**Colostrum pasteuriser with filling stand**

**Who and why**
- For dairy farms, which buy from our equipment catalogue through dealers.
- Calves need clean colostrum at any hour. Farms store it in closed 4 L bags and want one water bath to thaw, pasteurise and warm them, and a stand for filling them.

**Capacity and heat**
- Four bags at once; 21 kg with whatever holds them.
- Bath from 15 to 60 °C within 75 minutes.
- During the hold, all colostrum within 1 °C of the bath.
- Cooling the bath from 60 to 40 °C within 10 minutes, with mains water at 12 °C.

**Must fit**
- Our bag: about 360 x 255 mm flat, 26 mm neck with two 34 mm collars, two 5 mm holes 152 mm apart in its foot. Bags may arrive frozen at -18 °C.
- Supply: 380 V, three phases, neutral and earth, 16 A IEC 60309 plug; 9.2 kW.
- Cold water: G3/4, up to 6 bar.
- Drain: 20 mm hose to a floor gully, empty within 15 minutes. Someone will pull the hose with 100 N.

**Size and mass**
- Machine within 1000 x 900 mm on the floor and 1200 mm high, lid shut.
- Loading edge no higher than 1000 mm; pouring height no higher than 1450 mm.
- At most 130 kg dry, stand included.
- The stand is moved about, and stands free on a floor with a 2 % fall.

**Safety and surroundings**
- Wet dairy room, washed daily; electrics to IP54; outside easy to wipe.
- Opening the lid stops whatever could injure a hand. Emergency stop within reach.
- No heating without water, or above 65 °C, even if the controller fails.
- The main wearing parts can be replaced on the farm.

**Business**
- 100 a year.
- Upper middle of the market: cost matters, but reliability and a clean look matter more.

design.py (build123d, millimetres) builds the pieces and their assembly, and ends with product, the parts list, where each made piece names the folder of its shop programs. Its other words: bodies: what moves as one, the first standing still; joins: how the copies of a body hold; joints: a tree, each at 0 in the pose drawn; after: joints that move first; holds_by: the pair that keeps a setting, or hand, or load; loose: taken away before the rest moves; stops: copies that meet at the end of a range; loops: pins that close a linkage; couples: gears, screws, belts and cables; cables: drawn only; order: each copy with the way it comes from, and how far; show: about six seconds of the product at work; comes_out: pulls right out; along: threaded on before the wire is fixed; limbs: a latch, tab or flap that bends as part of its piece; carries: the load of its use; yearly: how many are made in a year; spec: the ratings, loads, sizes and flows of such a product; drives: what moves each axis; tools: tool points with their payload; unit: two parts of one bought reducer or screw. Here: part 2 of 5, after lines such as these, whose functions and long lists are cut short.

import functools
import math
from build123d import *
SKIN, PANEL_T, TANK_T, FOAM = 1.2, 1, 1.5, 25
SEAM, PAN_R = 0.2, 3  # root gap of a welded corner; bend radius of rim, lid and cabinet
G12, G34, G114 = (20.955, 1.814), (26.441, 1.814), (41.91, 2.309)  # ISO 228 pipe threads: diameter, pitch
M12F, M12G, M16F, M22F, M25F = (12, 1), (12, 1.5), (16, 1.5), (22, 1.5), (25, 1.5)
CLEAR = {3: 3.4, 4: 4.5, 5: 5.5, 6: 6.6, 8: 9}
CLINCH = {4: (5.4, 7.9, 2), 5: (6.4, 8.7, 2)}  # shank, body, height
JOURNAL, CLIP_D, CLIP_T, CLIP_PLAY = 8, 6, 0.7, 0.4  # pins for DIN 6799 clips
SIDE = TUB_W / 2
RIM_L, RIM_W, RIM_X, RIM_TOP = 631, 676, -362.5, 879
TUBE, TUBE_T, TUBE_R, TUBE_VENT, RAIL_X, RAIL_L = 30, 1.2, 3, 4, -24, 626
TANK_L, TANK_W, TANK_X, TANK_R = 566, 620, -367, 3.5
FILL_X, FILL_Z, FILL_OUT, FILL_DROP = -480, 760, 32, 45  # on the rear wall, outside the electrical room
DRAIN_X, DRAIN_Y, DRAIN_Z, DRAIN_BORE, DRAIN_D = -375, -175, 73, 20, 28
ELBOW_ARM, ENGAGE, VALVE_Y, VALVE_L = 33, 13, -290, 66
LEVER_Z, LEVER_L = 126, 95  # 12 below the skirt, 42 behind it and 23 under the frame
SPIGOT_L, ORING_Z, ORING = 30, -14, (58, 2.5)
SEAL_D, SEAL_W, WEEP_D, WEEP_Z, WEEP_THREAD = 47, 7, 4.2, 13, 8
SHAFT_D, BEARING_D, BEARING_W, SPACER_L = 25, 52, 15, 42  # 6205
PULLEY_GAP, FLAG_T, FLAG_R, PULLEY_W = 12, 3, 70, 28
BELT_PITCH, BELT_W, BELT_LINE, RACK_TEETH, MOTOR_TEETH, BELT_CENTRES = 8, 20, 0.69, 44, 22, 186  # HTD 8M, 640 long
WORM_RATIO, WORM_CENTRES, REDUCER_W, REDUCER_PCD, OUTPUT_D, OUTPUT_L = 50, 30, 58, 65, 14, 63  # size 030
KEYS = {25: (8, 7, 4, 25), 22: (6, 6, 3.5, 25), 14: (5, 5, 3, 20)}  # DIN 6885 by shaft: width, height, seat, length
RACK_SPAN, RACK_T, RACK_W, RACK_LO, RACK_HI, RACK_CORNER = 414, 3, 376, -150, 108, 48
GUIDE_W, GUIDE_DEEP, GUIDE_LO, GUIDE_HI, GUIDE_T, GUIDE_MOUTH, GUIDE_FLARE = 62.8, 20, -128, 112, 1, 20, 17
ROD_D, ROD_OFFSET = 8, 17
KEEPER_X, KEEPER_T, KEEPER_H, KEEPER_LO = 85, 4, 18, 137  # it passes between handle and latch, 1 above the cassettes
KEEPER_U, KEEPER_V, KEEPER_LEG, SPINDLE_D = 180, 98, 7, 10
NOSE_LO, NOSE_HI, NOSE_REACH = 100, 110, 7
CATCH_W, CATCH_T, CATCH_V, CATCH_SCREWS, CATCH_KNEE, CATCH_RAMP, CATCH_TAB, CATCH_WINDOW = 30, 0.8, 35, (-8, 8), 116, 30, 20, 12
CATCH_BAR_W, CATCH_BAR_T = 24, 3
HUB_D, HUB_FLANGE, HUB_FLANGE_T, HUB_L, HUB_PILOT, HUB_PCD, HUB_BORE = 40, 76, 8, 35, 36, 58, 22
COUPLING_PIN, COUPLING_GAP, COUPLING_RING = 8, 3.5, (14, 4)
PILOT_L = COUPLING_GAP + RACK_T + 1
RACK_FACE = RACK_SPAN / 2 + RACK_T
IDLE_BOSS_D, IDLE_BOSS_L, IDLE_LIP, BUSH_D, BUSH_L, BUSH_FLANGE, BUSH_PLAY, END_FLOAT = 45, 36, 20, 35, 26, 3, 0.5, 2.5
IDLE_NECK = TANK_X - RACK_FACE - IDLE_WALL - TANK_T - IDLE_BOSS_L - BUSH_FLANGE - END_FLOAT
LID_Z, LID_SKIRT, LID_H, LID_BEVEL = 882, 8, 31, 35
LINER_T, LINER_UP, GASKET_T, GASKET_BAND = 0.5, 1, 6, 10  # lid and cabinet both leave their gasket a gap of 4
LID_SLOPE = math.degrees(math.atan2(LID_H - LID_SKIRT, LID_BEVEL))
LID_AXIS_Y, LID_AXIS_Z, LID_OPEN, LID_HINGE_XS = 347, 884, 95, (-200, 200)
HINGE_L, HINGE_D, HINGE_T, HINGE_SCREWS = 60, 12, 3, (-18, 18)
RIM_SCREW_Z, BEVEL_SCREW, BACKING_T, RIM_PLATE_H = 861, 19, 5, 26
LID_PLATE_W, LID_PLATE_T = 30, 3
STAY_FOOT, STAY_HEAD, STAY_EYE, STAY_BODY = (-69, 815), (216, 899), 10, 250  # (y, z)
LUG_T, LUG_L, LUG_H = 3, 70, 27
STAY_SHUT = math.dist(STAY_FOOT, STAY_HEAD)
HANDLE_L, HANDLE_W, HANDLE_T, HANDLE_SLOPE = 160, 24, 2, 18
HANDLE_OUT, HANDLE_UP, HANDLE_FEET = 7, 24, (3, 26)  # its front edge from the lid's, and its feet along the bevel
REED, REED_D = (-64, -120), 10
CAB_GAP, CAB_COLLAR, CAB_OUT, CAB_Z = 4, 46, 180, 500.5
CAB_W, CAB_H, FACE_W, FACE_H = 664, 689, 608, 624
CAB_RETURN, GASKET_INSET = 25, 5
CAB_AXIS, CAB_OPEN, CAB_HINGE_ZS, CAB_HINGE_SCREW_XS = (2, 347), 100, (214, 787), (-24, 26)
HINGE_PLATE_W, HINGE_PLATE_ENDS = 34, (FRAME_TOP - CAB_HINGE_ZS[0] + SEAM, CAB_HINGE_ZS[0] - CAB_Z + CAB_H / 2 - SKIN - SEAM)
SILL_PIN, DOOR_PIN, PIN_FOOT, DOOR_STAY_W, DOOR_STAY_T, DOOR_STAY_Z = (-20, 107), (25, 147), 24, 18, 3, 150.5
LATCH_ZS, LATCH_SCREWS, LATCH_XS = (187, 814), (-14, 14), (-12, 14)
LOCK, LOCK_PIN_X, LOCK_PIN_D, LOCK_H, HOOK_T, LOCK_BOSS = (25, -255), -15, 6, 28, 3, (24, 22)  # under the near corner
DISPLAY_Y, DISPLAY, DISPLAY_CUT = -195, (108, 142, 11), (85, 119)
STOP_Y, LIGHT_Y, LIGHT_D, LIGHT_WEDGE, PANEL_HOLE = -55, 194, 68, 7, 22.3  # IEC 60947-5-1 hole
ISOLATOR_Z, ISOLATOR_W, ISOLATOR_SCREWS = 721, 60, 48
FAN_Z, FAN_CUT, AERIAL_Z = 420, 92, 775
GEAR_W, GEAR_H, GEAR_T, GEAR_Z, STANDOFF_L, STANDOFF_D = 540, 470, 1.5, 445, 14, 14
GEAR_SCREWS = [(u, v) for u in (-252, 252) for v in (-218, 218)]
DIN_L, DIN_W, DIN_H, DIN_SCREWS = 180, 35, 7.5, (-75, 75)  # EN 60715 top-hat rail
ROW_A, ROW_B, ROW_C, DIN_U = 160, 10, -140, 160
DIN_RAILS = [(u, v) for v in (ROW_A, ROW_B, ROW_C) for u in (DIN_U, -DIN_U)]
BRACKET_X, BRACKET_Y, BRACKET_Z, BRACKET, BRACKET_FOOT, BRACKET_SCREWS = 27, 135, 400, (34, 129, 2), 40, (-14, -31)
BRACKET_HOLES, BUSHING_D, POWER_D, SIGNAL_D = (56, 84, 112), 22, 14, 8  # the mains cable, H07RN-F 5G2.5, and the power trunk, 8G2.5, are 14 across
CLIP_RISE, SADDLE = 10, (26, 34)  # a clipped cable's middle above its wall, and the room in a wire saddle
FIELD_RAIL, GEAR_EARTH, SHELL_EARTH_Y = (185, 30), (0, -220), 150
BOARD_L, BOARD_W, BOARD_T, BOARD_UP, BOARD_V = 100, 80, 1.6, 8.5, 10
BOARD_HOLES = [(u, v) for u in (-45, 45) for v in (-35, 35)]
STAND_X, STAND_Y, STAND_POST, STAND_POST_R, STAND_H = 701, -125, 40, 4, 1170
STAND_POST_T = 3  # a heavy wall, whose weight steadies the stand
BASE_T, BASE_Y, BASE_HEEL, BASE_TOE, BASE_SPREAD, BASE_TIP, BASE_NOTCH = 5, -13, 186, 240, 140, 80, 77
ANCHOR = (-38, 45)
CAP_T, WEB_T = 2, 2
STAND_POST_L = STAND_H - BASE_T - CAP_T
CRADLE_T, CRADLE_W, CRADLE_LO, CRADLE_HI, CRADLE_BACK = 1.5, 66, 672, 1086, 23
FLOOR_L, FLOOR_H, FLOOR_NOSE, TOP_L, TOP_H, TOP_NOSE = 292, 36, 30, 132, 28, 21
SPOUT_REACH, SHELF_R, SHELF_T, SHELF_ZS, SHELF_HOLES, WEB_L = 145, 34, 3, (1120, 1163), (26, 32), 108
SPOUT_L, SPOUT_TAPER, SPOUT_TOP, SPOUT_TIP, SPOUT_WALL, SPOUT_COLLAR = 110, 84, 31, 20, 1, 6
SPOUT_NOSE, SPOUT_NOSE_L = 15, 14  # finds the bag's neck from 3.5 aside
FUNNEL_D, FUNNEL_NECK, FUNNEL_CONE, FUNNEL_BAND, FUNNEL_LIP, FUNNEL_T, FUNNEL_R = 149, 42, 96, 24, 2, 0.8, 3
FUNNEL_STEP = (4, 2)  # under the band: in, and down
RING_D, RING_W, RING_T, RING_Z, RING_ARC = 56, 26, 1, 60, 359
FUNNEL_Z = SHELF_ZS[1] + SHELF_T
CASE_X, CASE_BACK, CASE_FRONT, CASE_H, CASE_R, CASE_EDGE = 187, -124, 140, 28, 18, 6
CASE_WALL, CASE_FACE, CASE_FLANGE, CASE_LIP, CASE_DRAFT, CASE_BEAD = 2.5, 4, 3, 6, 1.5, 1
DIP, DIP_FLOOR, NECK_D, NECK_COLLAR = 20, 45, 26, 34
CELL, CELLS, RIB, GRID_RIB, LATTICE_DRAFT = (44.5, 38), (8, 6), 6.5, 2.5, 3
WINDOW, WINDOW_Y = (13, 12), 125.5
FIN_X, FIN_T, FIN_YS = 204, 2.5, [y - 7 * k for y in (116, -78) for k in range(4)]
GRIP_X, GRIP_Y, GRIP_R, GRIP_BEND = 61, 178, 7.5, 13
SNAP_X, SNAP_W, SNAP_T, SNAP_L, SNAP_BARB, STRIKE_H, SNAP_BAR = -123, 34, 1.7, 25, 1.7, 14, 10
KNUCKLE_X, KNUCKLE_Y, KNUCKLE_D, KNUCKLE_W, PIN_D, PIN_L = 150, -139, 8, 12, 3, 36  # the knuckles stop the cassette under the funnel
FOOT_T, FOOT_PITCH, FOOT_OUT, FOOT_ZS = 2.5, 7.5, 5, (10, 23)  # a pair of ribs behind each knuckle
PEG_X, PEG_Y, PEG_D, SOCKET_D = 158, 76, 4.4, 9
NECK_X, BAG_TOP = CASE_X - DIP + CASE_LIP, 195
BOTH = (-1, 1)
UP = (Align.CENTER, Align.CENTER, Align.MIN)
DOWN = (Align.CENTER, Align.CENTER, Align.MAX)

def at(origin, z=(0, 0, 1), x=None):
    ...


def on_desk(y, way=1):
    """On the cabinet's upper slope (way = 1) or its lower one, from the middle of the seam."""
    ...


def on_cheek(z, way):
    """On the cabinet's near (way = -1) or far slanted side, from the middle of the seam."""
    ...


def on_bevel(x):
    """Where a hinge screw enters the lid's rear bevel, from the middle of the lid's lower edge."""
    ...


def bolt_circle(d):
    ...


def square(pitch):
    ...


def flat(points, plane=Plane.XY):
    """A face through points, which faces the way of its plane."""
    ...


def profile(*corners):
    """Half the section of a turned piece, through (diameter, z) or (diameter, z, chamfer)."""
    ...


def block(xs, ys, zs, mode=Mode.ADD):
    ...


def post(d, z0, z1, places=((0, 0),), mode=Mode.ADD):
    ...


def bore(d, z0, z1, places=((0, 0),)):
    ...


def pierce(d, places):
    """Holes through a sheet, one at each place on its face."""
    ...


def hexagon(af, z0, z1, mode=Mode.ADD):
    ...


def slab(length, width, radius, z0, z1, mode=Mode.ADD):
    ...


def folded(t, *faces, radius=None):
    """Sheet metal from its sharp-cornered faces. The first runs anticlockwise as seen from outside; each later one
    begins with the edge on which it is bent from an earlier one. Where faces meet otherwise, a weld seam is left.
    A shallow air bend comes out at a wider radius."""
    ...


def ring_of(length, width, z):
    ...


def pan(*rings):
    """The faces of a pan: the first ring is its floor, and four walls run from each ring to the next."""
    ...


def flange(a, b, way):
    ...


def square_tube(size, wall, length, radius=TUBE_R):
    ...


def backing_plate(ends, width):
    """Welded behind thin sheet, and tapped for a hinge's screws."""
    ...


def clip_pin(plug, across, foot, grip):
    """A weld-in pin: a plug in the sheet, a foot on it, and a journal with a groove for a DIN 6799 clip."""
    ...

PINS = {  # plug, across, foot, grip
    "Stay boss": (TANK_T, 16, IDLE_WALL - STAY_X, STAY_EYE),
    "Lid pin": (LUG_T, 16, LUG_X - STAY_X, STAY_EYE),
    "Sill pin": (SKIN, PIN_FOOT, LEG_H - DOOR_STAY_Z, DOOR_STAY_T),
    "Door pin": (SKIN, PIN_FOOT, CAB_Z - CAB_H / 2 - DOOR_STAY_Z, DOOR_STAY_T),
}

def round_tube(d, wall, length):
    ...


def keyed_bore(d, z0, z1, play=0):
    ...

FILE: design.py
def make_guide():
    """A channel that holds a cassette by the fins of its end, clear of the bulging faces. Web and flanges flare by 6 at the mouth."""
    u = GUIDE_W / 2
    out, up = (GUIDE_MOUTH * f(math.radians(GUIDE_FLARE)) for f in (math.sin, math.cos))
    with BuildPart() as part:
        add(folded(GUIDE_T, [(-u, GUIDE_LO, 0), (u, GUIDE_LO, 0), (u, GUIDE_HI, 0), (-u, GUIDE_HI, 0)],
                   *(flange((way * u, GUIDE_LO, 0), (way * u, GUIDE_HI, 0), (0, 0, -GUIDE_DEEP)) for way in BOTH),
                   flange((6 - u, GUIDE_HI, 0), (u - 6, GUIDE_HI, 0), (0, up, out)),
                   *(flange((way * u, GUIDE_HI, -6), (way * u, GUIDE_HI, -GUIDE_DEEP), (way * out, up, 0)) for way in BOTH)))
    return part.part


def make_tie_rod():
    with BuildPart() as part:
        post(ROD_D, -RACK_FACE, RACK_FACE)
    return part.part


def make_keeper():
    """One arm that folds over all the cassettes and clicks into the catch. Open, it leans on the rim, until the closing lid pushes it over."""
    u, top, front = KEEPER_U, KEEPER_LO + KEEPER_H, 2 - KEEPER_U
    with BuildPart() as part:
        with BuildSketch() as outline:
            Polygon((u - 8, KEEPER_V), (u + 10, KEEPER_V), (u + 10, top - 26), (u - 16, top), (front + 16, top), (front, top - 16), (front, NOSE_HI), (-u - NOSE_REACH, NOSE_HI),
                    (-u - NOSE_REACH, NOSE_HI - 4), (front, NOSE_LO), (front + KEEPER_LEG, NOSE_LO), (front + KEEPER_LEG, KEEPER_LO), (u - 8, KEEPER_LO), align=None)
            fillet(outline.vertices().filter_by(lambda v: v.Y > NOSE_HI + 1), 5)
            with Locations((u, KEEPER_V)):
                Circle(SPINDLE_D)
                Circle((SPINDLE_D + SEAM) / 2, mode=Mode.SUBTRACT)
        extrude(amount=KEEPER_T)
    return part.part


def make_keeper_spindle():
    """Its journals have 0.4 of play in the rack plates, and its shoulders 0.5 at each end."""
    d, shoulder, end = ROD_D - 0.2, RACK_SPAN / 2 - 0.5, RACK_FACE + 2
    with BuildPart() as part:
        revolve(profile((0, -end), (d, -end, 0.5), (d, -shoulder), (SPINDLE_D, -shoulder, 0.3), (SPINDLE_D, shoulder, 0.3), (d, shoulder), (d, end, 0.5), (0, end)), Axis.Z)
    return part.part


def make_catch_bar():
    with BuildPart() as part:
        Box(2 * RACK_FACE, CATCH_BAR_W, CATCH_BAR_T, align=DOWN)
        pierce(3, [(KEEPER_X + dx, 0) for dx in CATCH_SCREWS])
    return part.part


def make_catch():
    """A leaf whose window springs over the keeper's nose, and takes its pull in line. Its ramp is the tab that frees it, with 14 N."""
    u = CATCH_W / 2
    with BuildPart() as part:
        add(folded(CATCH_T, [(u, CATCH_V - 8, 0), (-u, CATCH_V - 8, 0), (-u, CATCH_KNEE, 0), (u, CATCH_KNEE, 0)],
                   flange((-u, CATCH_KNEE, 0), (u, CATCH_KNEE, 0), Vector(0, CATCH_TAB).rotate(Axis.X, CATCH_RAMP)), radius=4 * CATCH_T))
        with BuildSketch(), Locations((0, (NOSE_LO + NOSE_HI) / 2)):
            RectangleRounded(CATCH_WINDOW, NOSE_HI - NOSE_LO + 1, 1)
        extrude(amount=CATCH_T, mode=Mode.SUBTRACT)
        pierce(CLEAR[3], [(dx, CATCH_V) for dx in CATCH_SCREWS])
    return part.part


def make_rack_hub():
    """Half of a pin coupling: its pilot carries the rack, four pins between rubber rings drive it, and the rack may lean 1 degree to the shaft."""
    with BuildPart() as part:
        revolve(profile((HUB_BORE, -PILOT_L, 0.5), (HUB_PILOT, -PILOT_L, 0.5), (HUB_PILOT, 0), (HUB_FLANGE, 0, 0.5), (HUB_FLANGE, HUB_FLANGE_T, 0.5), (HUB_D, HUB_FLANGE_T), (HUB_D, HUB_L, 0.5), (HUB_BORE, HUB_L, 0.4)), Axis.Z)
        keyed_bore(HUB_BORE, -PILOT_L, HUB_L)
        bore(6, 0, HUB_FLANGE_T, bolt_circle(HUB_PCD))
    return part.part


def make_idle_stub():
    with BuildPart() as part:
        revolve(profile((0, -RACK_T), (HUB_PILOT, -RACK_T, 0.5), (HUB_PILOT, 0), (HUB_FLANGE, 0, 0.5), (HUB_FLANGE, HUB_FLANGE_T, 0.5), (32, HUB_FLANGE_T), (32, IDLE_NECK, 0.5), (SHAFT_D, IDLE_NECK),
                        (SHAFT_D, IDLE_NECK + BUSH_L, 1), (0, IDLE_NECK + BUSH_L)), Axis.Z)
        bore(8, 0, HUB_FLANGE_T, bolt_circle(HUB_PCD))
    return part.part


# ---------------------------------------------------------------- Lid

def make_lid():
    with BuildPart() as part:
        add(folded(PANEL_T, *pan(ring_of(RIM_L - 2 * LID_BEVEL, RIM_W - 2 * LID_BEVEL, LID_H), ring_of(RIM_L, RIM_W, LID_SKIRT), ring_of(RIM_L, RIM_W, 0)), radius=PAN_R))
        pierce(CLEAR[5], [on_bevel(x + dx) for x in LID_HINGE_XS for dx in HINGE_SCREWS])
    return part.part


def make_lid_plate():
    """Stitch-welded inside the rear bevel, at its ends and upper edge. It holds a hinge's nuts, and leads their pull into the bevel's folds."""
    with BuildPart() as part:
        slab(HINGE_L, LID_PLATE_W, 2, 0, LID_PLATE_T)
        pierce(CLINCH[5][0], [(x, 0) for x in HINGE_SCREWS])
    return part.part


def make_lid_liner():
    with BuildPart() as part:
        Box(RIM_L - 2 * PANEL_T - SEAM, RIM_W - 2 * PANEL_T - SEAM, LINER_T, align=UP)
        pierce(REED_D, [(REED[0] - RIM_X, REED[1])])
        pierce(3, [(0, RIM_W / 2 - 9)])  # vent, outside the seal
    return part.part


def make_lid_handle():
    """A bow on the front bevel; the origin is the middle of the lid's lower front edge."""
    x, front = HANDLE_L / 2, Vector(-HANDLE_OUT, HANDLE_UP)
    top = [front, front + Vector(HANDLE_W, 0).rotate(Axis.Z, HANDLE_SLOPE)]
    feet = [Vector(0, LID_SKIRT) + Vector(along, 0).rotate(Axis.Z, LID_SLOPE) for along in HANDLE_FEET]
    side = lambda way, points: [(way * x, p.X, p.Y) for p in points]
    with BuildPart() as part:
        add(folded(HANDLE_T, side(1, top) + side(-1, top[::-1]), *(side(way, top + feet[::-1]) for way in BOTH)))
    return part.part


def make_stay_lug():
    foot = LID_Z - STAY_HEAD[1]
    with BuildPart() as part:
        with BuildSketch() as outline:
            Polygon((-LUG_L / 2, foot), (LUG_L / 2, foot), (LUG_L / 2, foot + 6), (12, foot + LUG_H), (-12, foot + LUG_H), (-LUG_L / 2, foot + 6), align=None)
            fillet(outline.vertices().group_by(Axis.Y)[-1], 6)
        extrude(amount=LUG_T)
        pierce(JOURNAL + SEAM, [(0, 0)])
    return part.part


def make_lid_pin():
    return clip_pin(*PINS["Lid pin"])


# ---------------------------------------------------------------- Cabinet

def make_cabinet():
    """One blank: the face, four slopes, the collar, and a return flange that is welded to a frame, keeps the cabinet square and seats on the gasket.
    Unlatched, its free edge drops 1.1. The origin is the middle of the seam."""
    rings = (FACE_W, FACE_H, CAB_OUT), (CAB_W, CAB_H, CAB_COLLAR), (CAB_W, CAB_H, CAB_GAP), (CAB_W - 2 * CAB_RETURN, CAB_H - 2 * CAB_RETURN, CAB_GAP)
    upright = lambda ring: [(x, y, z) for y, z, x in ring]
    with BuildPart() as part:
        add(folded(SKIN, *pan(*(upright(ring_of(*ring)) for ring in rings)), radius=PAN_R))
        with Locations(on_desk(DISPLAY_Y)):
            Box(*DISPLAY_CUT, 10, mode=Mode.SUBTRACT)
        pierce(PANEL_HOLE, [on_desk(STOP_Y), on_desk(LIGHT_Y)])
        pierce(12, [on_cheek(ISOLATOR_Z, -1)])
        pierce(CLEAR[4], [on_cheek(ISOLATOR_Z, -1) * Pos(u, v) for u, v in square(ISOLATOR_SCREWS)])
        pierce(CLEAR[4], [at((LATCH_XS[1], -CAB_W / 2, z + dz - CAB_Z), (0, 1, 0)) for z in LATCH_ZS for dz in LATCH_SCREWS])
        # Screws of hinges and cable bracket, lock, stay pin, aerial, fan and exit filter
        pierce(CLEAR[5], [at((BRACKET_X, CAB_W / 2, BRACKET_Z + dz - CAB_Z), (0, 1, 0)) for dz in BRACKET_SCREWS])
        pierce(CLEAR[5], [at((CAB_HINGE_SCREW_XS[1], CAB_W / 2, z + dz - CAB_Z), (0, 1, 0)) for z in CAB_HINGE_ZS for dz in HINGE_SCREWS])
        pierce(M16F[0] + 0.3, [(*LOCK, -CAB_H / 2)])
        pierce(JOURNAL + SEAM, [(*DOOR_PIN, -CAB_H / 2)])
        pierce(M12G[0] + 0.2, [on_cheek(AERIAL_Z, 1)])
        with Locations(on_cheek(FAN_Z, 1), on_desk(-DIN_U, -1)):
            Box(FAN_CUT, FAN_CUT, 10, mode=Mode.SUBTRACT)
    return part.part


def make_hinge_plate():
    return backing_plate(HINGE_PLATE_ENDS, HINGE_PLATE_W)


DOOR_STAY_WAY = Vector(SILL_PIN) - Vector(DOOR_PIN)
DOOR_STAY_OPEN = (Vector(SILL_PIN) - Vector(CAB_AXIS) - (Vector(DOOR_PIN) - Vector(CAB_AXIS)).rotate(Axis.Z, CAB_OPEN)).length


def make_door_stay():
    """It turns on the cabinet's pin, and the end of its slot meets the sill's: 320 N for a push of 60 N on the open cabinet."""
    width = JOURNAL + 0.3
    near, far = DOOR_STAY_WAY.length - 4, DOOR_STAY_OPEN - 0.175
    with BuildPart() as part:
        with BuildSketch():
            with Locations((DOOR_STAY_OPEN / 2, 0)):
                SlotCenterToCenter(DOOR_STAY_OPEN, DOOR_STAY_W)
            with Locations(((near + far) / 2, 0)):
                SlotCenterToCenter(far - near, width, mode=Mode.SUBTRACT)
        extrude(amount=-DOOR_STAY_T)
        pierce(width, [(0, 0)])
    return part.part


def make_sill_pin():
    return clip_pin(*PINS["Sill pin"])


def make_door_pin():
    return clip_pin(*PINS["Door pin"])


def make_lock_boss():
    d, height = LOCK_BOSS
    with BuildPart() as part:
        revolve(profile((6, 0), (d, 0), (d, height, 0.5), (6, height)), Axis.Z)
    return part.part


def make_lock_hook():
    """A quarter turn swings its finger behind the bolt in the sill's boss; the round tip draws the cabinet onto its gasket."""
    reach = LOCK[0] - LOCK_PIN_X + LOCK_PIN_D / 2 + 0.2
    with BuildPart() as part:
        with BuildSketch():
            SlotArc(CenterArc((0, 0), reach + 4, 156, 32, mode=Mode.PRIVATE), 8)
            with Locations(Rot(0, 0, 156)):
                Rectangle(reach + 4, 7, align=(Align.MIN, Align.CENTER))
            Circle(10)
            Rectangle(5.8, 5.8, mode=Mode.SUBTRACT)
        extrude(amount=HOOK_T)
    return part.part


def make_cable_bracket():
    """One at each end of the cables' hanging loops; the origin is the middle of its heel, on the wall."""
    (width, length, t), u = BRACKET, BRACKET[0] / 2
    with BuildPart() as part:
        add(folded(t, [(u, 0, 0), (-u, 0, 0), (-u, 6 - length, 0), (6 - u, -length, 0), (u - 6, -length, 0), (u, 6 - length, 0)], flange((u, 0, 0), (-u, 0, 0), (0, 0, -BRACKET_FOOT))))
        pierce(BUSHING_D, [(0, -y) for y in BRACKET_HOLES])
        pierce(CLINCH[5][0], [at((0, 0, z), (0, 1, 0)) for z in BRACKET_SCREWS])
    return part.part


def make_plate_standoff():
    with BuildPart() as part:
        revolve(profile((5, 0), (STANDOFF_D, 0), (STANDOFF_D, STANDOFF_L, 0.5), (5, STANDOFF_L)), Axis.Z)
    return part.part


def make_electrical_plate():
    with BuildPart() as part:
        slab(GEAR_W, GEAR_H, 6, -GEAR_T, 0)
        pierce(CLEAR[5] + 0.5, GEAR_SCREWS)
        pierce(CLINCH[4][0], [(u + du, v) for u, v in DIN_RAILS for du in DIN_SCREWS])
        pierce(4.2, [(u, v + BOARD_V) for u, v in BOARD_HOLES])
        pierce(6, [GEAR_EARTH])
    return part.part


def make_interface_board():
    with BuildPart() as part:
        Box(BOARD_L, BOARD_W, BOARD_T, align=UP)
        pierce(3.2, BOARD_HOLES)
    return part.part


# ---------------------------------------------------------------- Filling stand

def make_stand_base():
    """The stand stands free. With a full cassette it tips at 11 degrees, or after 340 of the cassette's slide; the cassette lifts out after 115."""
    arms = [(90, BASE_HEEL), (90 + BASE_SPREAD, BASE_TOE), (90 - BASE_SPREAD, BASE_TOE)]
    corners = []
    for k, (turn, length) in enumerate(arms):
        corners += [Vector(length, s * BASE_TIP / 2).rotate(Axis.Z, turn) for s in (-1, 1)]
        corners.append(Vector(BASE_NOTCH, 0).rotate(Axis.Z, 150 + 120 * k))
    with BuildPart() as part:
        with BuildSketch() as outline:
            Polygon(*corners, align=None)
            fillet(outline.vertices(), 2)
        extrude(amount=BASE_T)
        pierce(6, [(0, -BASE_Y)])  # vents and drains the post
        pierce(CLEAR[8], [ANCHOR])  # for a user who fixes it to a sloping floor
    return part.part


def make_stand_post():
    return square_tube(STAND_POST, STAND_POST_T, STAND_POST_L, STAND_POST_R)


def make_post_cap():
    with BuildPart() as part:
        slab(STAND_POST, STAND_POST, STAND_POST_R, 0, CAP_T)
    return part.part


def cradle_arm(length, height, nose):
    """A level channel, open upward and mitred to the back; the origin is its outer corner at the post."""
    u, heel = CRADLE_W / 2, -SEAM - 2 * CRADLE_T * CRADLE_BACK / height
    return folded(CRADLE_T, [(-u, heel, 0), (u, heel, 0), (u, -length, 0), (-u, -length, 0)],
                  *([(s, -SEAM, 0), (s, -length, 0), (s, nose - length, height), (s, -SEAM - CRADLE_BACK, height)] for s in (-u, u)))


def make_cradle_floor():
    with BuildPart() as part:
        add(cradle_arm(FLOOR_L, FLOOR_H, FLOOR_NOSE))
    return part.part


def make_cradle_top():
    with BuildPart() as part:
        add(cradle_arm(TOP_L, TOP_H, TOP_NOSE))
    return part.part


def make_cradle_back():
    u, h = CRADLE_W / 2, CRADLE_HI - CRADLE_LO
    with BuildPart() as part:
        add(folded(CRADLE_T, [(-u, 0, 1), (-u, 0, h - 1), (u, 0, h - 1), (u, 0, 1)],
                   *([(s, 0, 0), (s, 0, h), (s, -CRADLE_BACK, h - TOP_H), (s, -CRADLE_BACK, FLOOR_H)] for s in (-u, u))))
    return part.part


def shelf(hole):
    with BuildPart() as part:
        with BuildSketch() as outline:
            Circle(SHELF_R)
            Rectangle(STAND_POST, SPOUT_REACH, align=(Align.CENTER, Align.MIN))
            fillet(outline.vertices().filter_by(lambda v: 1 < v.Y < SHELF_R), 12)
            Circle(hole / 2, mode=Mode.SUBTRACT)
        extrude(amount=SHELF_T)
    return part.part


def make_lower_shelf():
    return shelf(SHELF_HOLES[0])


def make_upper_shelf():
    return shelf(SHELF_HOLES[1])


def make_shelf_web():
    with BuildPart() as part:
        Box(WEB_L, FUNNEL_Z - CRADLE_HI, WEB_T, align=Align.MIN)
    return part.part


def funnel_line(outward=0):
    """The funnel's inside as (radius, z), from its hole to its rim; or the line that far outside it."""
    r, top = FUNNEL_D / 2 - FUNNEL_T, FUNNEL_CONE + FUNNEL_BAND
    line = [Vector(p) for p in ((SPOUT_TOP / 2 - SPOUT_WALL, FUNNEL_T), (FUNNEL_NECK / 2 - FUNNEL_T, FUNNEL_T), (r - FUNNEL_STEP[0], FUNNEL_CONE - FUNNEL_STEP[1]), (r, FUNNEL_CONE),
                                (r, top - 2 * FUNNEL_LIP), (r + FUNNEL_LIP, top))]
    out = [(b - a).normalized().cross(Vector(0, 0, 1)) for a, b in zip(line, line[1:])]
    return [(q.X, q.Y) for q in (p + (m + n) / (1 + m.dot(n)) * outward for p, m, n in zip(line, [out[0], *out], [*out, out[-1]]))]


def funnel_inside():
    with BuildLine(Plane.XZ) as line:
        FilletPolyline(*funnel_line(), radius=FUNNEL_R)
    return line.wire()


def make_funnel():
    with BuildPart() as part:
        with BuildSketch(Plane.XZ):
            with BuildLine():
                inside, outside = FilletPolyline(*funnel_line(), radius=FUNNEL_R), FilletPolyline(*funnel_line(FUNNEL_T)[:-1], radius=FUNNEL_R + FUNNEL_T)
                Polyline(outside @ 1, funnel_line(FUNNEL_T)[-1], inside @ 1)
                Line(inside @ 0, outside @ 0)
            make_face()
        revolve(axis=Axis.Z)
    return part.part


SPOUT_BORES = [d - 2 * SPOUT_WALL for d in (SPOUT_TOP, SPOUT_TIP, SPOUT_NOSE)]
SPOUT_THROAT = SPOUT_NOSE_L + 2 - SPOUT_L


def make_funnel_spout():
    wide, narrow, tip = SPOUT_BORES
    with BuildPart() as part:
        revolve(profile((tip, -SPOUT_L), (SPOUT_NOSE, -SPOUT_L), (SPOUT_TIP, SPOUT_NOSE_L - SPOUT_L), (SPOUT_TIP, -SPOUT_TAPER), (SPOUT_TOP, 0), (FUNNEL_NECK - 4, 0, 0.5), (FUNNEL_NECK - 4, SPOUT_COLLAR),
                        (wide, SPOUT_COLLAR), (wide, 0), (narrow, 8 - SPOUT_TAPER), (narrow, SPOUT_THROAT), (tip, SPOUT_THROAT - (narrow - tip) / 2 / math.tan(math.radians(70)))), Axis.Z)
    return part.part


def make_funnel_handle():
    """A strap rolled to a ring, with its seam on +x."""
    with BuildPart() as part:
        with BuildSketch(Plane.XZ), Locations((RING_D / 2 - RING_T / 2, 0)):
            Rectangle(RING_T, RING_W)
        revolve(axis=Axis.Z, revolution_arc=RING_ARC)
    return part.part


# ---------------------------------------------------------------- Cassette

def case_outline(inset, z=0, front=CASE_FRONT):
    """The cassette's wall in plan, so far inside its root, with a dip for the spout at each end."""
    x, slant = CASE_X - inset, inset * math.tan(math.pi / 8)
    end = [(x, CASE_BACK + inset), (x, -DIP_FLOOR - DIP - slant), (x - DIP, -DIP_FLOOR - slant), (x - DIP, DIP_FLOOR + slant), (x, DIP_FLOOR + DIP + slant), (x, front - inset)]
    with BuildSketch() as outline:
        Polygon(*end, *[(-u, v) for u, v in end[::-1]], align=None)
        for ys, radius in (((end[0][1], end[5][1]), CASE_R - inset), ((end[1][1], end[4][1]), 14 - inset), ((end[2][1], end[3][1]), 10 + inset)):
            fillet(outline.vertices().filter_by(lambda v: min(abs(v.Y - y) for y in ys) < 1e-4), radius)
    return outline.sketch.face().translate((0, 0, z))


def case_body(inset, height):
    with BuildPart() as part:
        extrude(case_outline(inset), height, taper=CASE_DRAFT)
        fillet(part.faces().sort_by(Axis.Z)[-1].edges(), CASE_EDGE - inset)
    return part.part


def case_grip(radius, start):
    """Half a round bar, bent to the handle's bow."""
    with BuildPart() as part:
        with BuildLine() as bow:
            FilletPolyline((-GRIP_X, start), (-GRIP_X, GRIP_Y), (GRIP_X, GRIP_Y), (GRIP_X, start), radius=GRIP_BEND)
        with BuildSketch(Plane.XZ.offset(-start)), Locations((-GRIP_X, 0)):
            Circle(radius)
            Rectangle(2 * radius, radius, align=(Align.CENTER, Align.MAX), mode=Mode.SUBTRACT)
        sweep(path=bow.line)
    return part.part


@functools.cache
def case_rooms():
    """What the mould's core forms: the bag's room, the handle's hollow, and the seats of the spout."""
    with BuildPart() as part:
        add(case_body(CASE_WALL, CASE_H - CASE_FACE))
        add(case_grip(GRIP_R - CASE_WALL, CASE_FRONT))
        with BuildSketch(Plane.YZ):
            Circle(NECK_D / 2)
            Rectangle(NECK_D, NECK_D, align=(Align.CENTER, Align.MAX), mode=Mode.SUBTRACT)
        extrude(amount=NECK_X, both=True)
    return part.part


@functools.cache
def case_lattice():
    """The core's drafted posts: four triangles to a cell, kept inside the bead and clear of pegs and sprue; and the row of square windows."""
    a, b = CELL[0] / 2, CELL[1] / 2
    corners = [(-a, -b), (a, -b), (a, b), (-a, b)]
    quarters = [Face(flat([(0, 0), corners[k - 1], corners[k]]).outer_wire().offset_2d(-RIB / 2, Kind.INTERSECTION)) for k in range(4)]
    with BuildSketch() as openings:
        with GridLocations(*CELL, *CELLS):
            add(quarters)
        add(case_outline(11.5, front=WINDOW_Y), mode=Mode.INTERSECT)
        with Locations(*[(u * PEG_X, v * PEG_Y) for u in (-1, 1) for v in (-1, 1)]):
            Circle(SOCKET_D / 2 + 1.5, mode=Mode.SUBTRACT)
        with Locations((0, WINDOW_Y)), GridLocations(a, 0, 2 * CELLS[0], 1):
            Rectangle(*WINDOW)
    return [Solid.extrude_taper(face.translate((0, 0, CASE_H - CASE_FACE)), (0, 0, CASE_FACE), LATTICE_DRAFT) for face in openings.faces() if face.area > 25]


SNAP_Y = CASE_FRONT + CASE_LIP + 0.3
FORK_XS = [KNUCKLE_X + way * (KNUCKLE_W + 0.3) for way in (-1, 1)]


def snap_window():
    """The opening above the latch's barb, through which the mould forms it."""
    y, z = CASE_FRONT + CASE_LIP - SNAP_BARB - 1.2, -STRIKE_H - 0.1
    with BuildPart() as part:
        extrude(flat([(y, z), (SNAP_Y, z), (SNAP_Y + 0.35, SNAP_BAR), (y - 0.35, SNAP_BAR)], Plane.YZ.offset(SNAP_X)), SNAP_W / 2, both=True)
    return part.part


def hinge_ribs():
    """They tie each knuckle to the wall and the face, and their lands are the feet on which the cassette stands in the rack."""
    (low, high), land, inner = FOOT_ZS, CASE_BACK - FOOT_OUT, CASE_BACK + 4
    side = [(KNUCKLE_Y, 0), (KNUCKLE_Y, CASE_FLANGE), (land, low), (land + 0.35, high), (inner, CASE_H - 1), (inner, 0)]
    with BuildPart() as part:
        with BuildSketch(Plane.XY.offset(1)), Locations(*[(x, CASE_BACK) for x in (*FORK_XS, -KNUCKLE_X)]), GridLocations(FOOT_PITCH, 0, 2, 1):
            Rectangle(FOOT_T, 3 * (CASE_BACK - KNUCKLE_Y))
        extrude(amount=CASE_H, taper=0.8)
        extrude(flat(side, Plane.YZ), CASE_X, both=True, mode=Mode.INTERSECT)
    return part.part


def hinge_holes():
    """The pin's ridges, 3.25 across, bite in the fork; it has 0.3 of play in the single knuckle."""
    return [(x, KNUCKLE_Y, d) for x, d in ((KNUCKLE_X, PIN_D - 0.08), (-KNUCKLE_X, PIN_D + 0.3))]


@functools.cache
def make_cassette_half():
    tip, under = CASE_FRONT + CASE_LIP - SNAP_BARB, -STRIKE_H - 0.1
    with BuildPart() as part:
        add(case_body(0, CASE_H))
        extrude(case_outline(-CASE_LIP), CASE_FLANGE)
        with BuildSketch(Plane.XY.offset(CASE_H)):  # bead round the lattice, and ribs between its cells
            with GridLocations(CELL[0], 0, CELLS[0] - 1, 1):
                Rectangle(GRID_RIB, 2 * CASE_FRONT)
            with GridLocations(0, CELL[1], 1, CELLS[1] - 1):
                Rectangle(2 * CASE_X, GRID_RIB)
            add(case_outline(9, front=WINDOW_Y - 1), mode=Mode.INTERSECT)
            add(case_outline(7.5, front=WINDOW_Y - 1) - case_outline(10.5, front=WINDOW_Y - 1))
        extrude(amount=CASE_BEAD)
        post(6, CASE_H, CASE_H + CASE_BEAD)  # pad for the sprue
        with BuildSketch(), Locations(*[(way * (FIN_X - 12), y) for way in (-1, 1) for y in FIN_YS]):
            Rectangle(24, FIN_T)
        extrude(amount=CASE_H - 0.5, taper=0.8)
        for way in BOTH:  # half rings, on which the collar of the bag's neck rests
            seat = flat([(way * x, z) for x, z in ((NECK_X - 8, 0), (NECK_X, 0), (NECK_X - 0.4, NECK_D), (NECK_X - 8, NECK_D))], Plane.XZ)
            add(extrude(seat, NECK_D, both=True, mode=Mode.PRIVATE) & Solid.make_cylinder(NECK_D / 2 + CASE_WALL, CASE_X, Plane((0, 0, 0), z_dir=(way, 0, 0))))
        with BuildSketch(), Locations((-SNAP_X, CASE_FRONT + CASE_LIP / 2 - 0.5)), GridLocations(6.5, 0, 5, 1):
            Rectangle(2, CASE_LIP + 1)  # ribs for the other half's latch
        extrude(amount=STRIKE_H, taper=0.6)
        add(case_grip(GRIP_R, CASE_FRONT - 2))
        add(hinge_ribs())
        add(case_rooms(), mode=Mode.SUBTRACT)
        # The latch hangs from a deep bar, which two cheeks tie to the wall: a full bag's 45 N move its barb by 0.8 of the 1.5 that it overlaps
        with BuildSketch(), Locations((SNAP_X, CASE_FRONT - 1.5)):
            Rectangle(SNAP_W + 2 * CASE_WALL, SNAP_Y + CASE_WALL + 1.8 - CASE_FRONT, align=(Align.CENTER, Align.MIN))
        extrude(amount=SNAP_BAR, taper=1)
        with BuildSketch(Plane.XY.offset(SNAP_BAR)), Locations((SNAP_X, CASE_FRONT)):
            Rectangle(SNAP_W, CASE_LIP, align=(Align.CENTER, Align.MIN))
        extrude(amount=CASE_FLANGE - SNAP_BAR, taper=1, mode=Mode.SUBTRACT)
        arm = flat([(tip, 0), (SNAP_Y + SNAP_T + 0.3, 0), (SNAP_Y + SNAP_T - 0.1, -SNAP_L), (SNAP_Y + 0.3, -SNAP_L), (tip, under - 0.8)], Plane.YZ.offset(SNAP_X))
        sides = flat([(SNAP_X + way * (SNAP_W / 2 - draft), z) for way, draft, z in ((-1, 0, 0), (1, 0, 0), (1, 0.3, -SNAP_L), (-1, 0.3, -SNAP_L))], Plane.XZ.offset(-SNAP_Y))
        add(extrude(arm, SNAP_W, both=True, mode=Mode.PRIVATE) & extrude(sides, SNAP_L, both=True, mode=Mode.PRIVATE))
        add(snap_window(), mode=Mode.SUBTRACT)
        # A fork at one end and a single knuckle at the other, so that two like halves hinge together
        for x in (*FORK_XS, -KNUCKLE_X):
            post(KNUCKLE_D, -KNUCKLE_W / 2, KNUCKLE_W / 2, [at((x, KNUCKLE_Y, 0), (1, 0, 0))])
            block((x - KNUCKLE_W / 2, x + KNUCKLE_W / 2), (KNUCKLE_Y, CASE_BACK - CASE_LIP), (0, CASE_FLANGE))
        for x, y, d in hinge_holes():
            bore(d, -PIN_L, PIN_L, [at((x, y, 0), (1, 0, 0))])
        # Pegs for the bag at one end, their sockets at the other
        with Locations(*[(-PEG_X, way * PEG_Y, -5) for way in (-1, 1)]):
            Cone(PEG_D / 2 - 0.5, PEG_D / 2, CASE_H - CASE_FACE + 5, align=UP)
        with Locations(*[(PEG_X, way * PEG_Y, 0.5) for way in (-1, 1)]):
            Cone(SOCKET_D / 2 - 0.4, SOCKET_D / 2, CASE_H - CASE_FACE - 0.5, align=UP)
            Cone(PEG_D / 2 + 0.3, PEG_D / 2, CASE_H - CASE_FACE - 0.5, align=UP, mode=Mode.SUBTRACT)
        add(case_lattice(), mode=Mode.SUBTRACT)
    return part.part


# ---------------------------------------------------------------- Standard parts

def shank(d, length):
    revolve(profile((0, 0), (d, 0), (d, -length, 0.12 * d), (0, -length)), Axis.Z)

def make_cap_screw(d, length):  # ISO 4762
    with BuildPart() as part:
        shank(d, length)
        revolve(profile((0, 0), ({5: 8.5, 6: 10, 8: 13}[d], 0), ({5: 8.5, 6: 10, 8: 13}[d], d, d / 12), (0, d)), Axis.Z)
        hexagon(min(d - 1, 6), d / 2, d, Mode.SUBTRACT)
    return part.part


def make_button_screw(d, length):  # ISO 7380
    with BuildPart() as part:
        shank(d, length)
        with BuildSketch(Plane.XZ):
            with BuildLine():
                Polyline((0.38 * d, 0.55 * d), (0, 0.55 * d), (0, 0), (0.95 * d, 0), (0.95 * d, 0.08 * d))
                RadiusArc((0.95 * d, 0.08 * d), (0.38 * d, 0.55 * d), -1.05 * d)
            make_face()
        revolve(axis=Axis.Z)
        hexagon({3: 2, 4: 2.5, 5: 3, 6: 4}[d], 0.2 * d, d, Mode.SUBTRACT)
    return part.part


def make_hex_bolt(length):  # ISO 4017 M6
    with BuildPart() as part:
        shank(6, length)
        hexagon(10, 0, 4)
    return part.part


COUPLING_GRIP = 2 * COUPLING_GAP + RACK_T


def make_coupling_pin():  # ISO 7379, the origin at its shoulder's end
    with BuildPart() as part:
        shank(6, 11)
        post(COUPLING_PIN - 0.03, 0, COUPLING_GRIP)
        post(13, COUPLING_GRIP, COUPLING_GRIP + 5.5)
        hexagon(4, COUPLING_GRIP + 2, COUPLING_GRIP + 5.5, Mode.SUBTRACT)
    return part.part


def make_coupling_ring():  # squeezed by 0.5
    d, t = COUPLING_RING
    return round_tube(d, (d - COUPLING_PIN) / 2, t)


def make_nut(d, af, height):
    with BuildPart() as part:
        hexagon(af, 0, height)
        bore(d, 0, height)
    return part.part


def make_locking_nut():  # ISO 7040 M6
    with BuildPart() as part:
        hexagon(10, 0, 5.2)
        revolve(profile((0, 5.2), (9.4, 5.2), (8, 7), (0, 7)), Axis.Z)
        bore(6, 0, 7)
    return part.part


def make_washer():  # ISO 7089 M6
    return round_tube(12, 2.8, 1.6)


def make_clinch_nut(d):
    neck, body, height = CLINCH[d]
    with BuildPart() as part:
        post(neck, -0.9, 0)
        post(body, 0, height)
        bore(d, -0.9, height)
    return part.part


def make_earth_stud():  # self-clinching, M6 x 16
    with BuildPart() as part:
        revolve(profile((0, 0), (6, 0), (6, 16, 0.6), (0, 16)), Axis.Z)
    return part.part


def make_earth_lug():
    with BuildPart() as part:
        post(13, 0, 1)
        block((-4, 4), (-20, 0), (0, 1))
        block((-4, 4), (-20, -11), (0, 8))
        bore(6.4, 0, 1)
    return part.part


def make_bond_stud():
    with BuildPart() as part:
        post(12, 0, 3)
        hexagon(10, 3, 10)
    return part.part


def make_board_standoff():  # self-clinching, M3 x 10
    return round_tube(4.2, 0.6, 10)


def make_hinge_pin():
    with BuildPart() as part:
        revolve(profile((0, 0), (PIN_D, 0, 0.3), (PIN_D, PIN_L, 0.3), (0, PIN_L)), Axis.Z)
    return part.part


def make_clip():  # DIN 6799, open toward +x
    with BuildPart() as part:
        post(12, 0, CLIP_T)
        bore(CLIP_D, 0, CLIP_T)
        block((0, 7), (-2.6, 2.6), (0, CLIP_T), Mode.SUBTRACT)
    return part.part


def make_tube_plug():
    inside = TUBE - 2 * TUBE_T + 0.06
    with BuildPart() as part:
        slab(TUBE, TUBE, TUBE_R, 0, 3)
        slab(inside, inside, TUBE_R - TUBE_T, -14, 0)
        slab(inside - 4, inside - 4, 1, -14, 0, Mode.SUBTRACT)
    return part.part


def make_weep_nipple():
    with BuildPart() as part:
        shank(5, 6)
        hexagon(7, 0, 3)
        revolve(profile((0, 3), (3.2, 3), (3.2, 8), (3.8, 8), (3, 11), (0, 11)), Axis.Z)
        bore(2.2, -6, 11)
    return part.part


def make_sill_plug():
    """A sintered cap on a hollow M5 thread: it lets drips out of the bay, and keeps dust and splashes from it."""
    with BuildPart() as part:
        shank(5, 4)
        hexagon(7, 0, 2.5)
        revolve(profile((0, 2.5), (6, 2.5), (6, 8, 1), (0, 8)), Axis.Z)
        bore(2.5, -4, 6)
    return part.part


def gasket_frame(length, width):
    """Hollow sponge profile, mitred to a frame. Its hollow is left out"""
    with BuildPart() as part:
        slab(length, width, 4, 0, GASKET_T)
        slab(length - 2 * GASKET_BAND, width - 2 * GASKET_BAND, 2, 0, GASKET_T, Mode.SUBTRACT)
    return part.part


def make_lid_seal():
    return gasket_frame(TANK_L + 2 * GASKET_BAND, TANK_W + 2 * GASKET_BAND)


def make_cabinet_gasket():
    return gasket_frame(CAB_W - 2 * GASKET_INSET, CAB_H - 2 * GASKET_INSET)


def make_key(d):  # DIN 6885 A
    width, height, _, length = KEYS[d]
    with BuildPart() as part:
        with BuildSketch():
            SlotOverall(length, width)
        extrude(amount=height)
    return part.part


def make_bearing_inner():
    return round_tube(33.6, (33.6 - SHAFT_D) / 2, BEARING_W)


def make_bearing_outer():
    with BuildPart() as part:
        revolve(profile((34, 0.3), (44, 0.3), (44, 0), (BEARING_D, 0, 0.3), (BEARING_D, BEARING_W, 0.3), (44, BEARING_W), (44, BEARING_W - 0.3), (34, BEARING_W - 0.3)), Axis.Z)
    return part.part


def make_lip_seal():  # DIN 3760, 0.2 tight in its seat, the lip toward the water
    with BuildPart() as part:
        revolve(profile((SEAL_D - 4, 0), (SEAL_D + 0.2, 0, 0.5), (SEAL_D + 0.2, SEAL_W), (SHAFT_D + 2, SEAL_W), (SHAFT_D + 2, 4), (SHAFT_D - 0.4, 2), (SHAFT_D + 2, 0.5), (SHAFT_D + 6, 0.5),
                        (SHAFT_D + 6, SEAL_W - 2), (SEAL_D - 4, SEAL_W - 2)), Axis.Z)
    return part.part


def make_o_ring():
    with BuildPart() as part:
        Torus(sum(ORING) / 2, ORING[1] / 2)
    return part.part


def make_gland(thread, af, cable):
    with BuildPart() as part:
        post(thread[0], -8, 0)
        hexagon(af, 0, 4)
        revolve(profile((0, 4), (af, 4), (af, af * 0.6 + 8, af / 6), (0, af * 0.6 + 8)), Axis.Z)
        bore(cable, -8, af + 8)
    return part.part


def make_bushing(cable):
    t, inside = BRACKET[2] + 0.05, cable + 0.4
    with BuildPart() as part:
        revolve(profile((inside, 3), (BUSHING_D + 4, 3, 1), (BUSHING_D + 4, 0), (BUSHING_D - 0.1, 0), (BUSHING_D - 0.1, -t), (BUSHING_D + 1, -t), (BUSHING_D - 2, -10), (inside, -10)), Axis.Z)
    return part.part


def make_cable_clip():  # the cable runs along x
    along = [at((0, 0, CLIP_RISE), (1, 0, 0))]
    with BuildPart() as part:
        slab(25, 25, 3, 0, 2)
        post(POWER_D + 4, -4, 4, along)
        bore(POWER_D + 0.6, -4, 4, along)
    return part.part


def make_wire_saddle():  # the wires run along x
    width, height = SADDLE
    with BuildPart() as part:
        slab(18, width + 4, 2, 0, 1.5)
        block((-2, 2), (-width / 2 - 1.5, width / 2 + 1.5), (0, height + 3))
        block((-2, 2), (-width / 2, width / 2), (1.5, height + 1.5), Mode.SUBTRACT)
    return part.part


# ---------------------------------------------------------------- Bought units: drive

def pulley_radius(teeth):
    return teeth * BELT_PITCH / (2 * math.pi) - BELT_LINE


def make_pulley(teeth, d):  # HTD 8M, finished bore
    r = pulley_radius(teeth)
    with BuildPart() as part:
        with BuildSketch(Plane.XY.offset(2)):
            Circle(r)
            with PolarLocations(r - 0.9, teeth):
                Circle(2.55, mode=Mode.SUBTRACT)
        extrude(amount=PULLEY_W - 4)
        post(2 * r + 8, 0, 2)
        post(2 * r + 8, PULLEY_W - 2, PULLEY_W)
        keyed_bore(d, 0, PULLEY_W)
    return part.part


def make_belt():
    def loop(out):
        big, small = pulley_radius(RACK_TEETH) + out, pulley_radius(MOTOR_TEETH) + out
        lean = math.asin((big - small) / BELT_CENTRES)
        touch = lambda r, v, way: (way * r * math.cos(lean), v + r * math.sin(lean))
        with BuildSketch() as outline:
            with BuildLine():
                ThreePointArc(touch(big, 0, -1), (0, -big), touch(big, 0, 1))
                ThreePointArc(touch(small, BELT_CENTRES, -1), (0, BELT_CENTRES + small), touch(small, BELT_CENTRES, 1))
                for way in (-1, 1):
                    Line(touch(big, 0, way), touch(small, BELT_CENTRES, way))
            make_face()
        return outline.sketch

    with BuildPart() as part:
        extrude(loop(2.6) - loop(0.03), BELT_W, dir=(0, 0, 1))
    return part.part


# The gearmotor's parts share one origin: the middle of the hollow output shaft, with the motor along +x.
WORM = at((0, WORM_CENTRES, 0), (1, 0, 0), (0, 1, 0))


def make_reducer_case():
    w = REDUCER_W / 2
    with BuildPart() as part:
        with BuildSketch(), Locations((0, 8.5)):
            RectangleRounded(81, 97, 8)
        extrude(amount=w - 2, both=True)
        post(75, -w, w)
        post(50, 40, 48, [WORM])
        post(80, 48, 55, [WORM])
        bore(25.2, -w, w)
        bore(52, -9, 9)
        bore(19, -36, 55, [WORM])
        bore(6, w - 11, w, bolt_circle(REDUCER_PCD))
    return part.part


def make_worm_wheel():
    with BuildPart() as part:
        post(25, -OUTPUT_L / 2, OUTPUT_L / 2)
        post(2 * WORM_CENTRES - 17.4, -8, 8)
        keyed_bore(OUTPUT_D, -OUTPUT_L / 2, OUTPUT_L / 2)
    return part.part


def make_worm():
    with BuildPart() as part:
        post(17, -20, 20, [WORM])
        post(12, -34, 34, [WORM])
        post(18.8, 34, 54.8, [WORM])
        bore(9, 35, 54.8, [WORM])
    return part.part


def make_motor_stator():  # frame 56, B14, with a brake under its fan cover
    with BuildPart() as part:
        with BuildSketch(Plane(WORM).offset(72)):
            Circle(48)
            with PolarLocations(50, 20):
                Rectangle(10, 2.5)
        extrude(amount=95)
        post(80, 55, 72, [WORM])
        post(110, 167, 272, [WORM])
        block((85, 155), (WORM_CENTRES - 88, WORM_CENTRES - 40), (-35, 35))  # terminal box
        bore(9.2, 55, 175, [WORM])
        bore(51, 85, 155, [WORM])
        bore(100, 175, 270, [WORM])
        post(84, 175, 203, [WORM])  # the brake's magnet
        bore(12, 175, 203, [WORM])
        bore(8, 269, 272, [WORM * Rot(0, 0, 30 * k) * Pos(r, 0) for k in range(12) for r in (24, 40)])
    return part.part


def make_motor_rotor():
    with BuildPart() as part:
        post(9, 35, 255, [WORM])
        post(50.4, 88, 152, [WORM])
        post(76, 204, 210, [WORM])  # brake disc
        post(90, 246, 249, [WORM])  # cooling fan
    return part.part


def make_rack_sensor():  # M12, 2 mm from the flag
    with BuildPart() as part:
        post(M12F[0], -38, PULLEY_GAP - 2)
    return part.part


# ---------------------------------------------------------------- Bought units: bath

def make_heater():  # G1 1/4, with its sealing washer and terminal cap
    with BuildPart() as part:
        post(G114[0], -18, 0)
        post(54, 0, 2)
        hexagon(55, 2, 14)
        revolve(profile((0, 14), (56, 14), (56, 58, 3), (0, 58)), Axis.Z)
        for y in (-7, 7):
            with BuildLine(Plane.XZ.offset(y)) as hairpin:
                Line((-11, -18), (-11, -460))
                ThreePointArc((-11, -460), (0, -471), (11, -460))
                Line((11, -460), (11, -18))
            with BuildSketch(Plane.XY.offset(-18)), Locations((-11, -y)):
                Circle(4)
            sweep(path=hairpin.line)
    return part.part


def screw_in():
    """The G1/2 nose, washer and hexagon of a bath sensor."""
    post(G12[0], -13, 0)
    post(27, 0, 3)
    hexagon(24, 3, 13)


def make_probe():
    with BuildPart() as part:
        screw_in()
        post(6, -120, -13)
        post(18, 13, 36)
    return part.part


def make_thermostat():
    with BuildPart() as part:
        screw_in()
        post(8, -130, -13)
        post(20, 13, 26)
        slab(40, 44, 4, 26, 56)
        post(8, 56, 60)  # reset button
    return part.part


def make_float_switch():
    with BuildPart() as part:
        screw_in()
        post(10, -50, -13)
        post(17, -100, -50)
        post(16, 13, 26)
    return part.part


def make_fill_valve():
    down = at((0, 0, FILL_OUT), (0, -1, 0))
    with BuildPart() as part:
        screw_in()
        block((-15, 15), (-15, 15), (13, FILL_OUT + 14))
        block((-17, 17), (15, 43), (FILL_OUT - 16, FILL_OUT + 18))  # coil
        post(20, 15, FILL_DROP - 14, [down])
        post(32, FILL_DROP - 18, FILL_DROP, [down])
        bore(G34[0], FILL_DROP - ENGAGE - 2, FILL_DROP, [down])  # G3/4 socket for the supply
        post(14, -45, -13)  # spout, 160 above the overflow
        bore(10, -45, FILL_OUT + 5)
        bore(9, 0, FILL_DROP, [down])
    return part.part


def make_vent():
    with BuildPart() as part:
        revolve(profile((9, -14), (M16F[0], -14, 1), (M16F[0], 0), (20, 0), (20, 5, 1.2), (9, 5, 1)), Axis.Z)
    return part.part


def make_elbow():  # G3/4 sockets, up and toward -y
    ways = [at((0, 0, 0)), at((0, 0, 0), (0, -1, 0))]
    with BuildPart() as part:
        Sphere(15.5)
        post(30, 0, ELBOW_ARM, ways)
        post(33, ELBOW_ARM - 7, ELBOW_ARM, ways)
        Sphere(DRAIN_BORE / 2 + 0.5, mode=Mode.SUBTRACT)
        bore(DRAIN_BORE, 0, ELBOW_ARM, ways)
        bore(G34[0], ELBOW_ARM - ENGAGE - 2, ELBOW_ARM, ways)
    return part.part


def make_valve_body():  # G3/4, the bore along z, the stem along y
    end, stem = VALVE_L / 2, at((0, 0, 0), (0, 1, 0))
    with BuildPart() as part:
        revolve(profile((0, -end), (30, -end), (30, -19), (38, -15), (38, 12), (30, 18), (30, end), (0, end)), Axis.Z)
        hexagon(31, -end, 12 - end)
        hexagon(31, end - 12, end)
        post(18, 0, 27, [stem])
        with Locations((0, 31, 0)):
            Sphere(11)  # gland
        Sphere(14.05, mode=Mode.SUBTRACT)
        bore(18, -end, end)
        bore(7.1, 0, 45, [stem])
        for way in (-1, 1):
            bore(G34[0], way * end, way * (end - ENGAGE - 2))
    return part.part


def make_valve_ball():
    high = LEVER_Z - DRAIN_Z
    with BuildPart() as part:
        Sphere(14)
        post(7, 0, high, [at((0, 0, 0), (0, 1, 0))])
        bore(18, -15, 15, [at((0, 0, 0), (1, 0, 0))])
        block((-LEVER_L, 7), (high, high + 3), (-7, 7))  # lever
    return part.part


def snap_in(t, length):
    """A round case with a rim, whose barb catches behind a sheet t thick."""
    with BuildPart() as part:
        revolve(profile((0, 1), (13, 1), (13, 0), (REED_D - 0.1, 0), (REED_D - 0.1, -t - 0.1), (REED_D + 0.8, -t - 0.1), (REED_D - 0.4, -5), (REED_D - 0.4, -length), (0, -length)), Axis.Z)
    return part.part


def make_reed_switch():
    return snap_in(SKIN, 22)


def make_lid_magnet():
    return snap_in(LINER_T, 9)


# ---------------------------------------------------------------- Bought units: hinges, stay, catches

def hinge_leaf(outline, screws, fixed):
    """One leaf of a butt hinge about z. The fixed leaf has the outer knuckles and the pin."""
    end, middle = HINGE_L / 2, HINGE_L / 5
    with BuildPart() as part:
        extrude(flat(outline), end, both=True)
        if fixed:
            post(HINGE_D, -end, end)
            bore(HINGE_D + 0.6, -middle - 0.1, middle + 0.1)
            post(6, -end, end)
        else:
            for way in (-1, 1):
                bore(HINGE_D + 0.6, way * middle, way * end)
            post(HINGE_D, -middle, middle)
            bore(6.1, -end, end)
        bore(CLEAR[5], -12, 1, [screws * Pos(dz, 0) for dz in HINGE_SCREWS])
    return part.part


LID_BACK = RIM_W / 2 - LID_AXIS_Y
on_lid_leaf = lambda along, up: Vector(LID_BACK, LID_Z + LID_SKIRT - LID_AXIS_Z) + Vector(-along, up).rotate(Axis.Z, -LID_SLOPE)
LID_LEAF_SCREWS = (at((LID_BACK + HINGE_T, RIM_SCREW_Z - LID_AXIS_Z, 0), (1, 0, 0), (0, 0, 1)),
                   at(on_lid_leaf(BEVEL_SCREW, HINGE_T), Vector(0, 1).rotate(Axis.Z, -LID_SLOPE), (0, 0, 1)))
POST_BACK, COLLAR_BACK = SIDE - CAB_AXIS[1], CAB_W / 2 - CAB_AXIS[1]
LEAF_FACE = POST_BACK + HINGE_T
CAB_LEAF_SCREWS = [at((x - CAB_AXIS[0], LEAF_FACE, 0), (0, 1, 0), (0, 0, 1)) for x in CAB_HINGE_SCREW_XS]


def make_rim_leaf():
    return hinge_leaf([(LID_BACK, -32), (LID_BACK + HINGE_T, -32), (LID_BACK + HINGE_T, -12), (3, -4), (0, 0), (LID_BACK, -8)], LID_LEAF_SCREWS[0], True)


def make_lid_leaf():
    return hinge_leaf([(p.X, p.Y) for p in (on_lid_leaf(*p) for p in ((-10, 0), (28, 0), (28, HINGE_T), (-10, HINGE_T)))], LID_LEAF_SCREWS[1], False)


def make_post_leaf():
    return hinge_leaf([(-36, POST_BACK), (-3, POST_BACK), (-1, LEAF_FACE), (-36, LEAF_FACE)], CAB_LEAF_SCREWS[0], True)


def make_cabinet_leaf():
    return hinge_leaf([(0, LEAF_FACE), (0, POST_BACK), (6, POST_BACK - 2), (6, COLLAR_BACK), (34, COLLAR_BACK), (34, LEAF_FACE)], CAB_LEAF_SCREWS[1], False)


STAY_OPEN = Vector(STAY_HEAD[0] - LID_AXIS_Y, STAY_HEAD[1] - LID_AXIS_Z).rotate(Axis.Z, -LID_OPEN) + Vector(LID_AXIS_Y, LID_AXIS_Z)
STAY_STROKE = (STAY_OPEN - Vector(STAY_FOOT)).length - STAY_SHUT
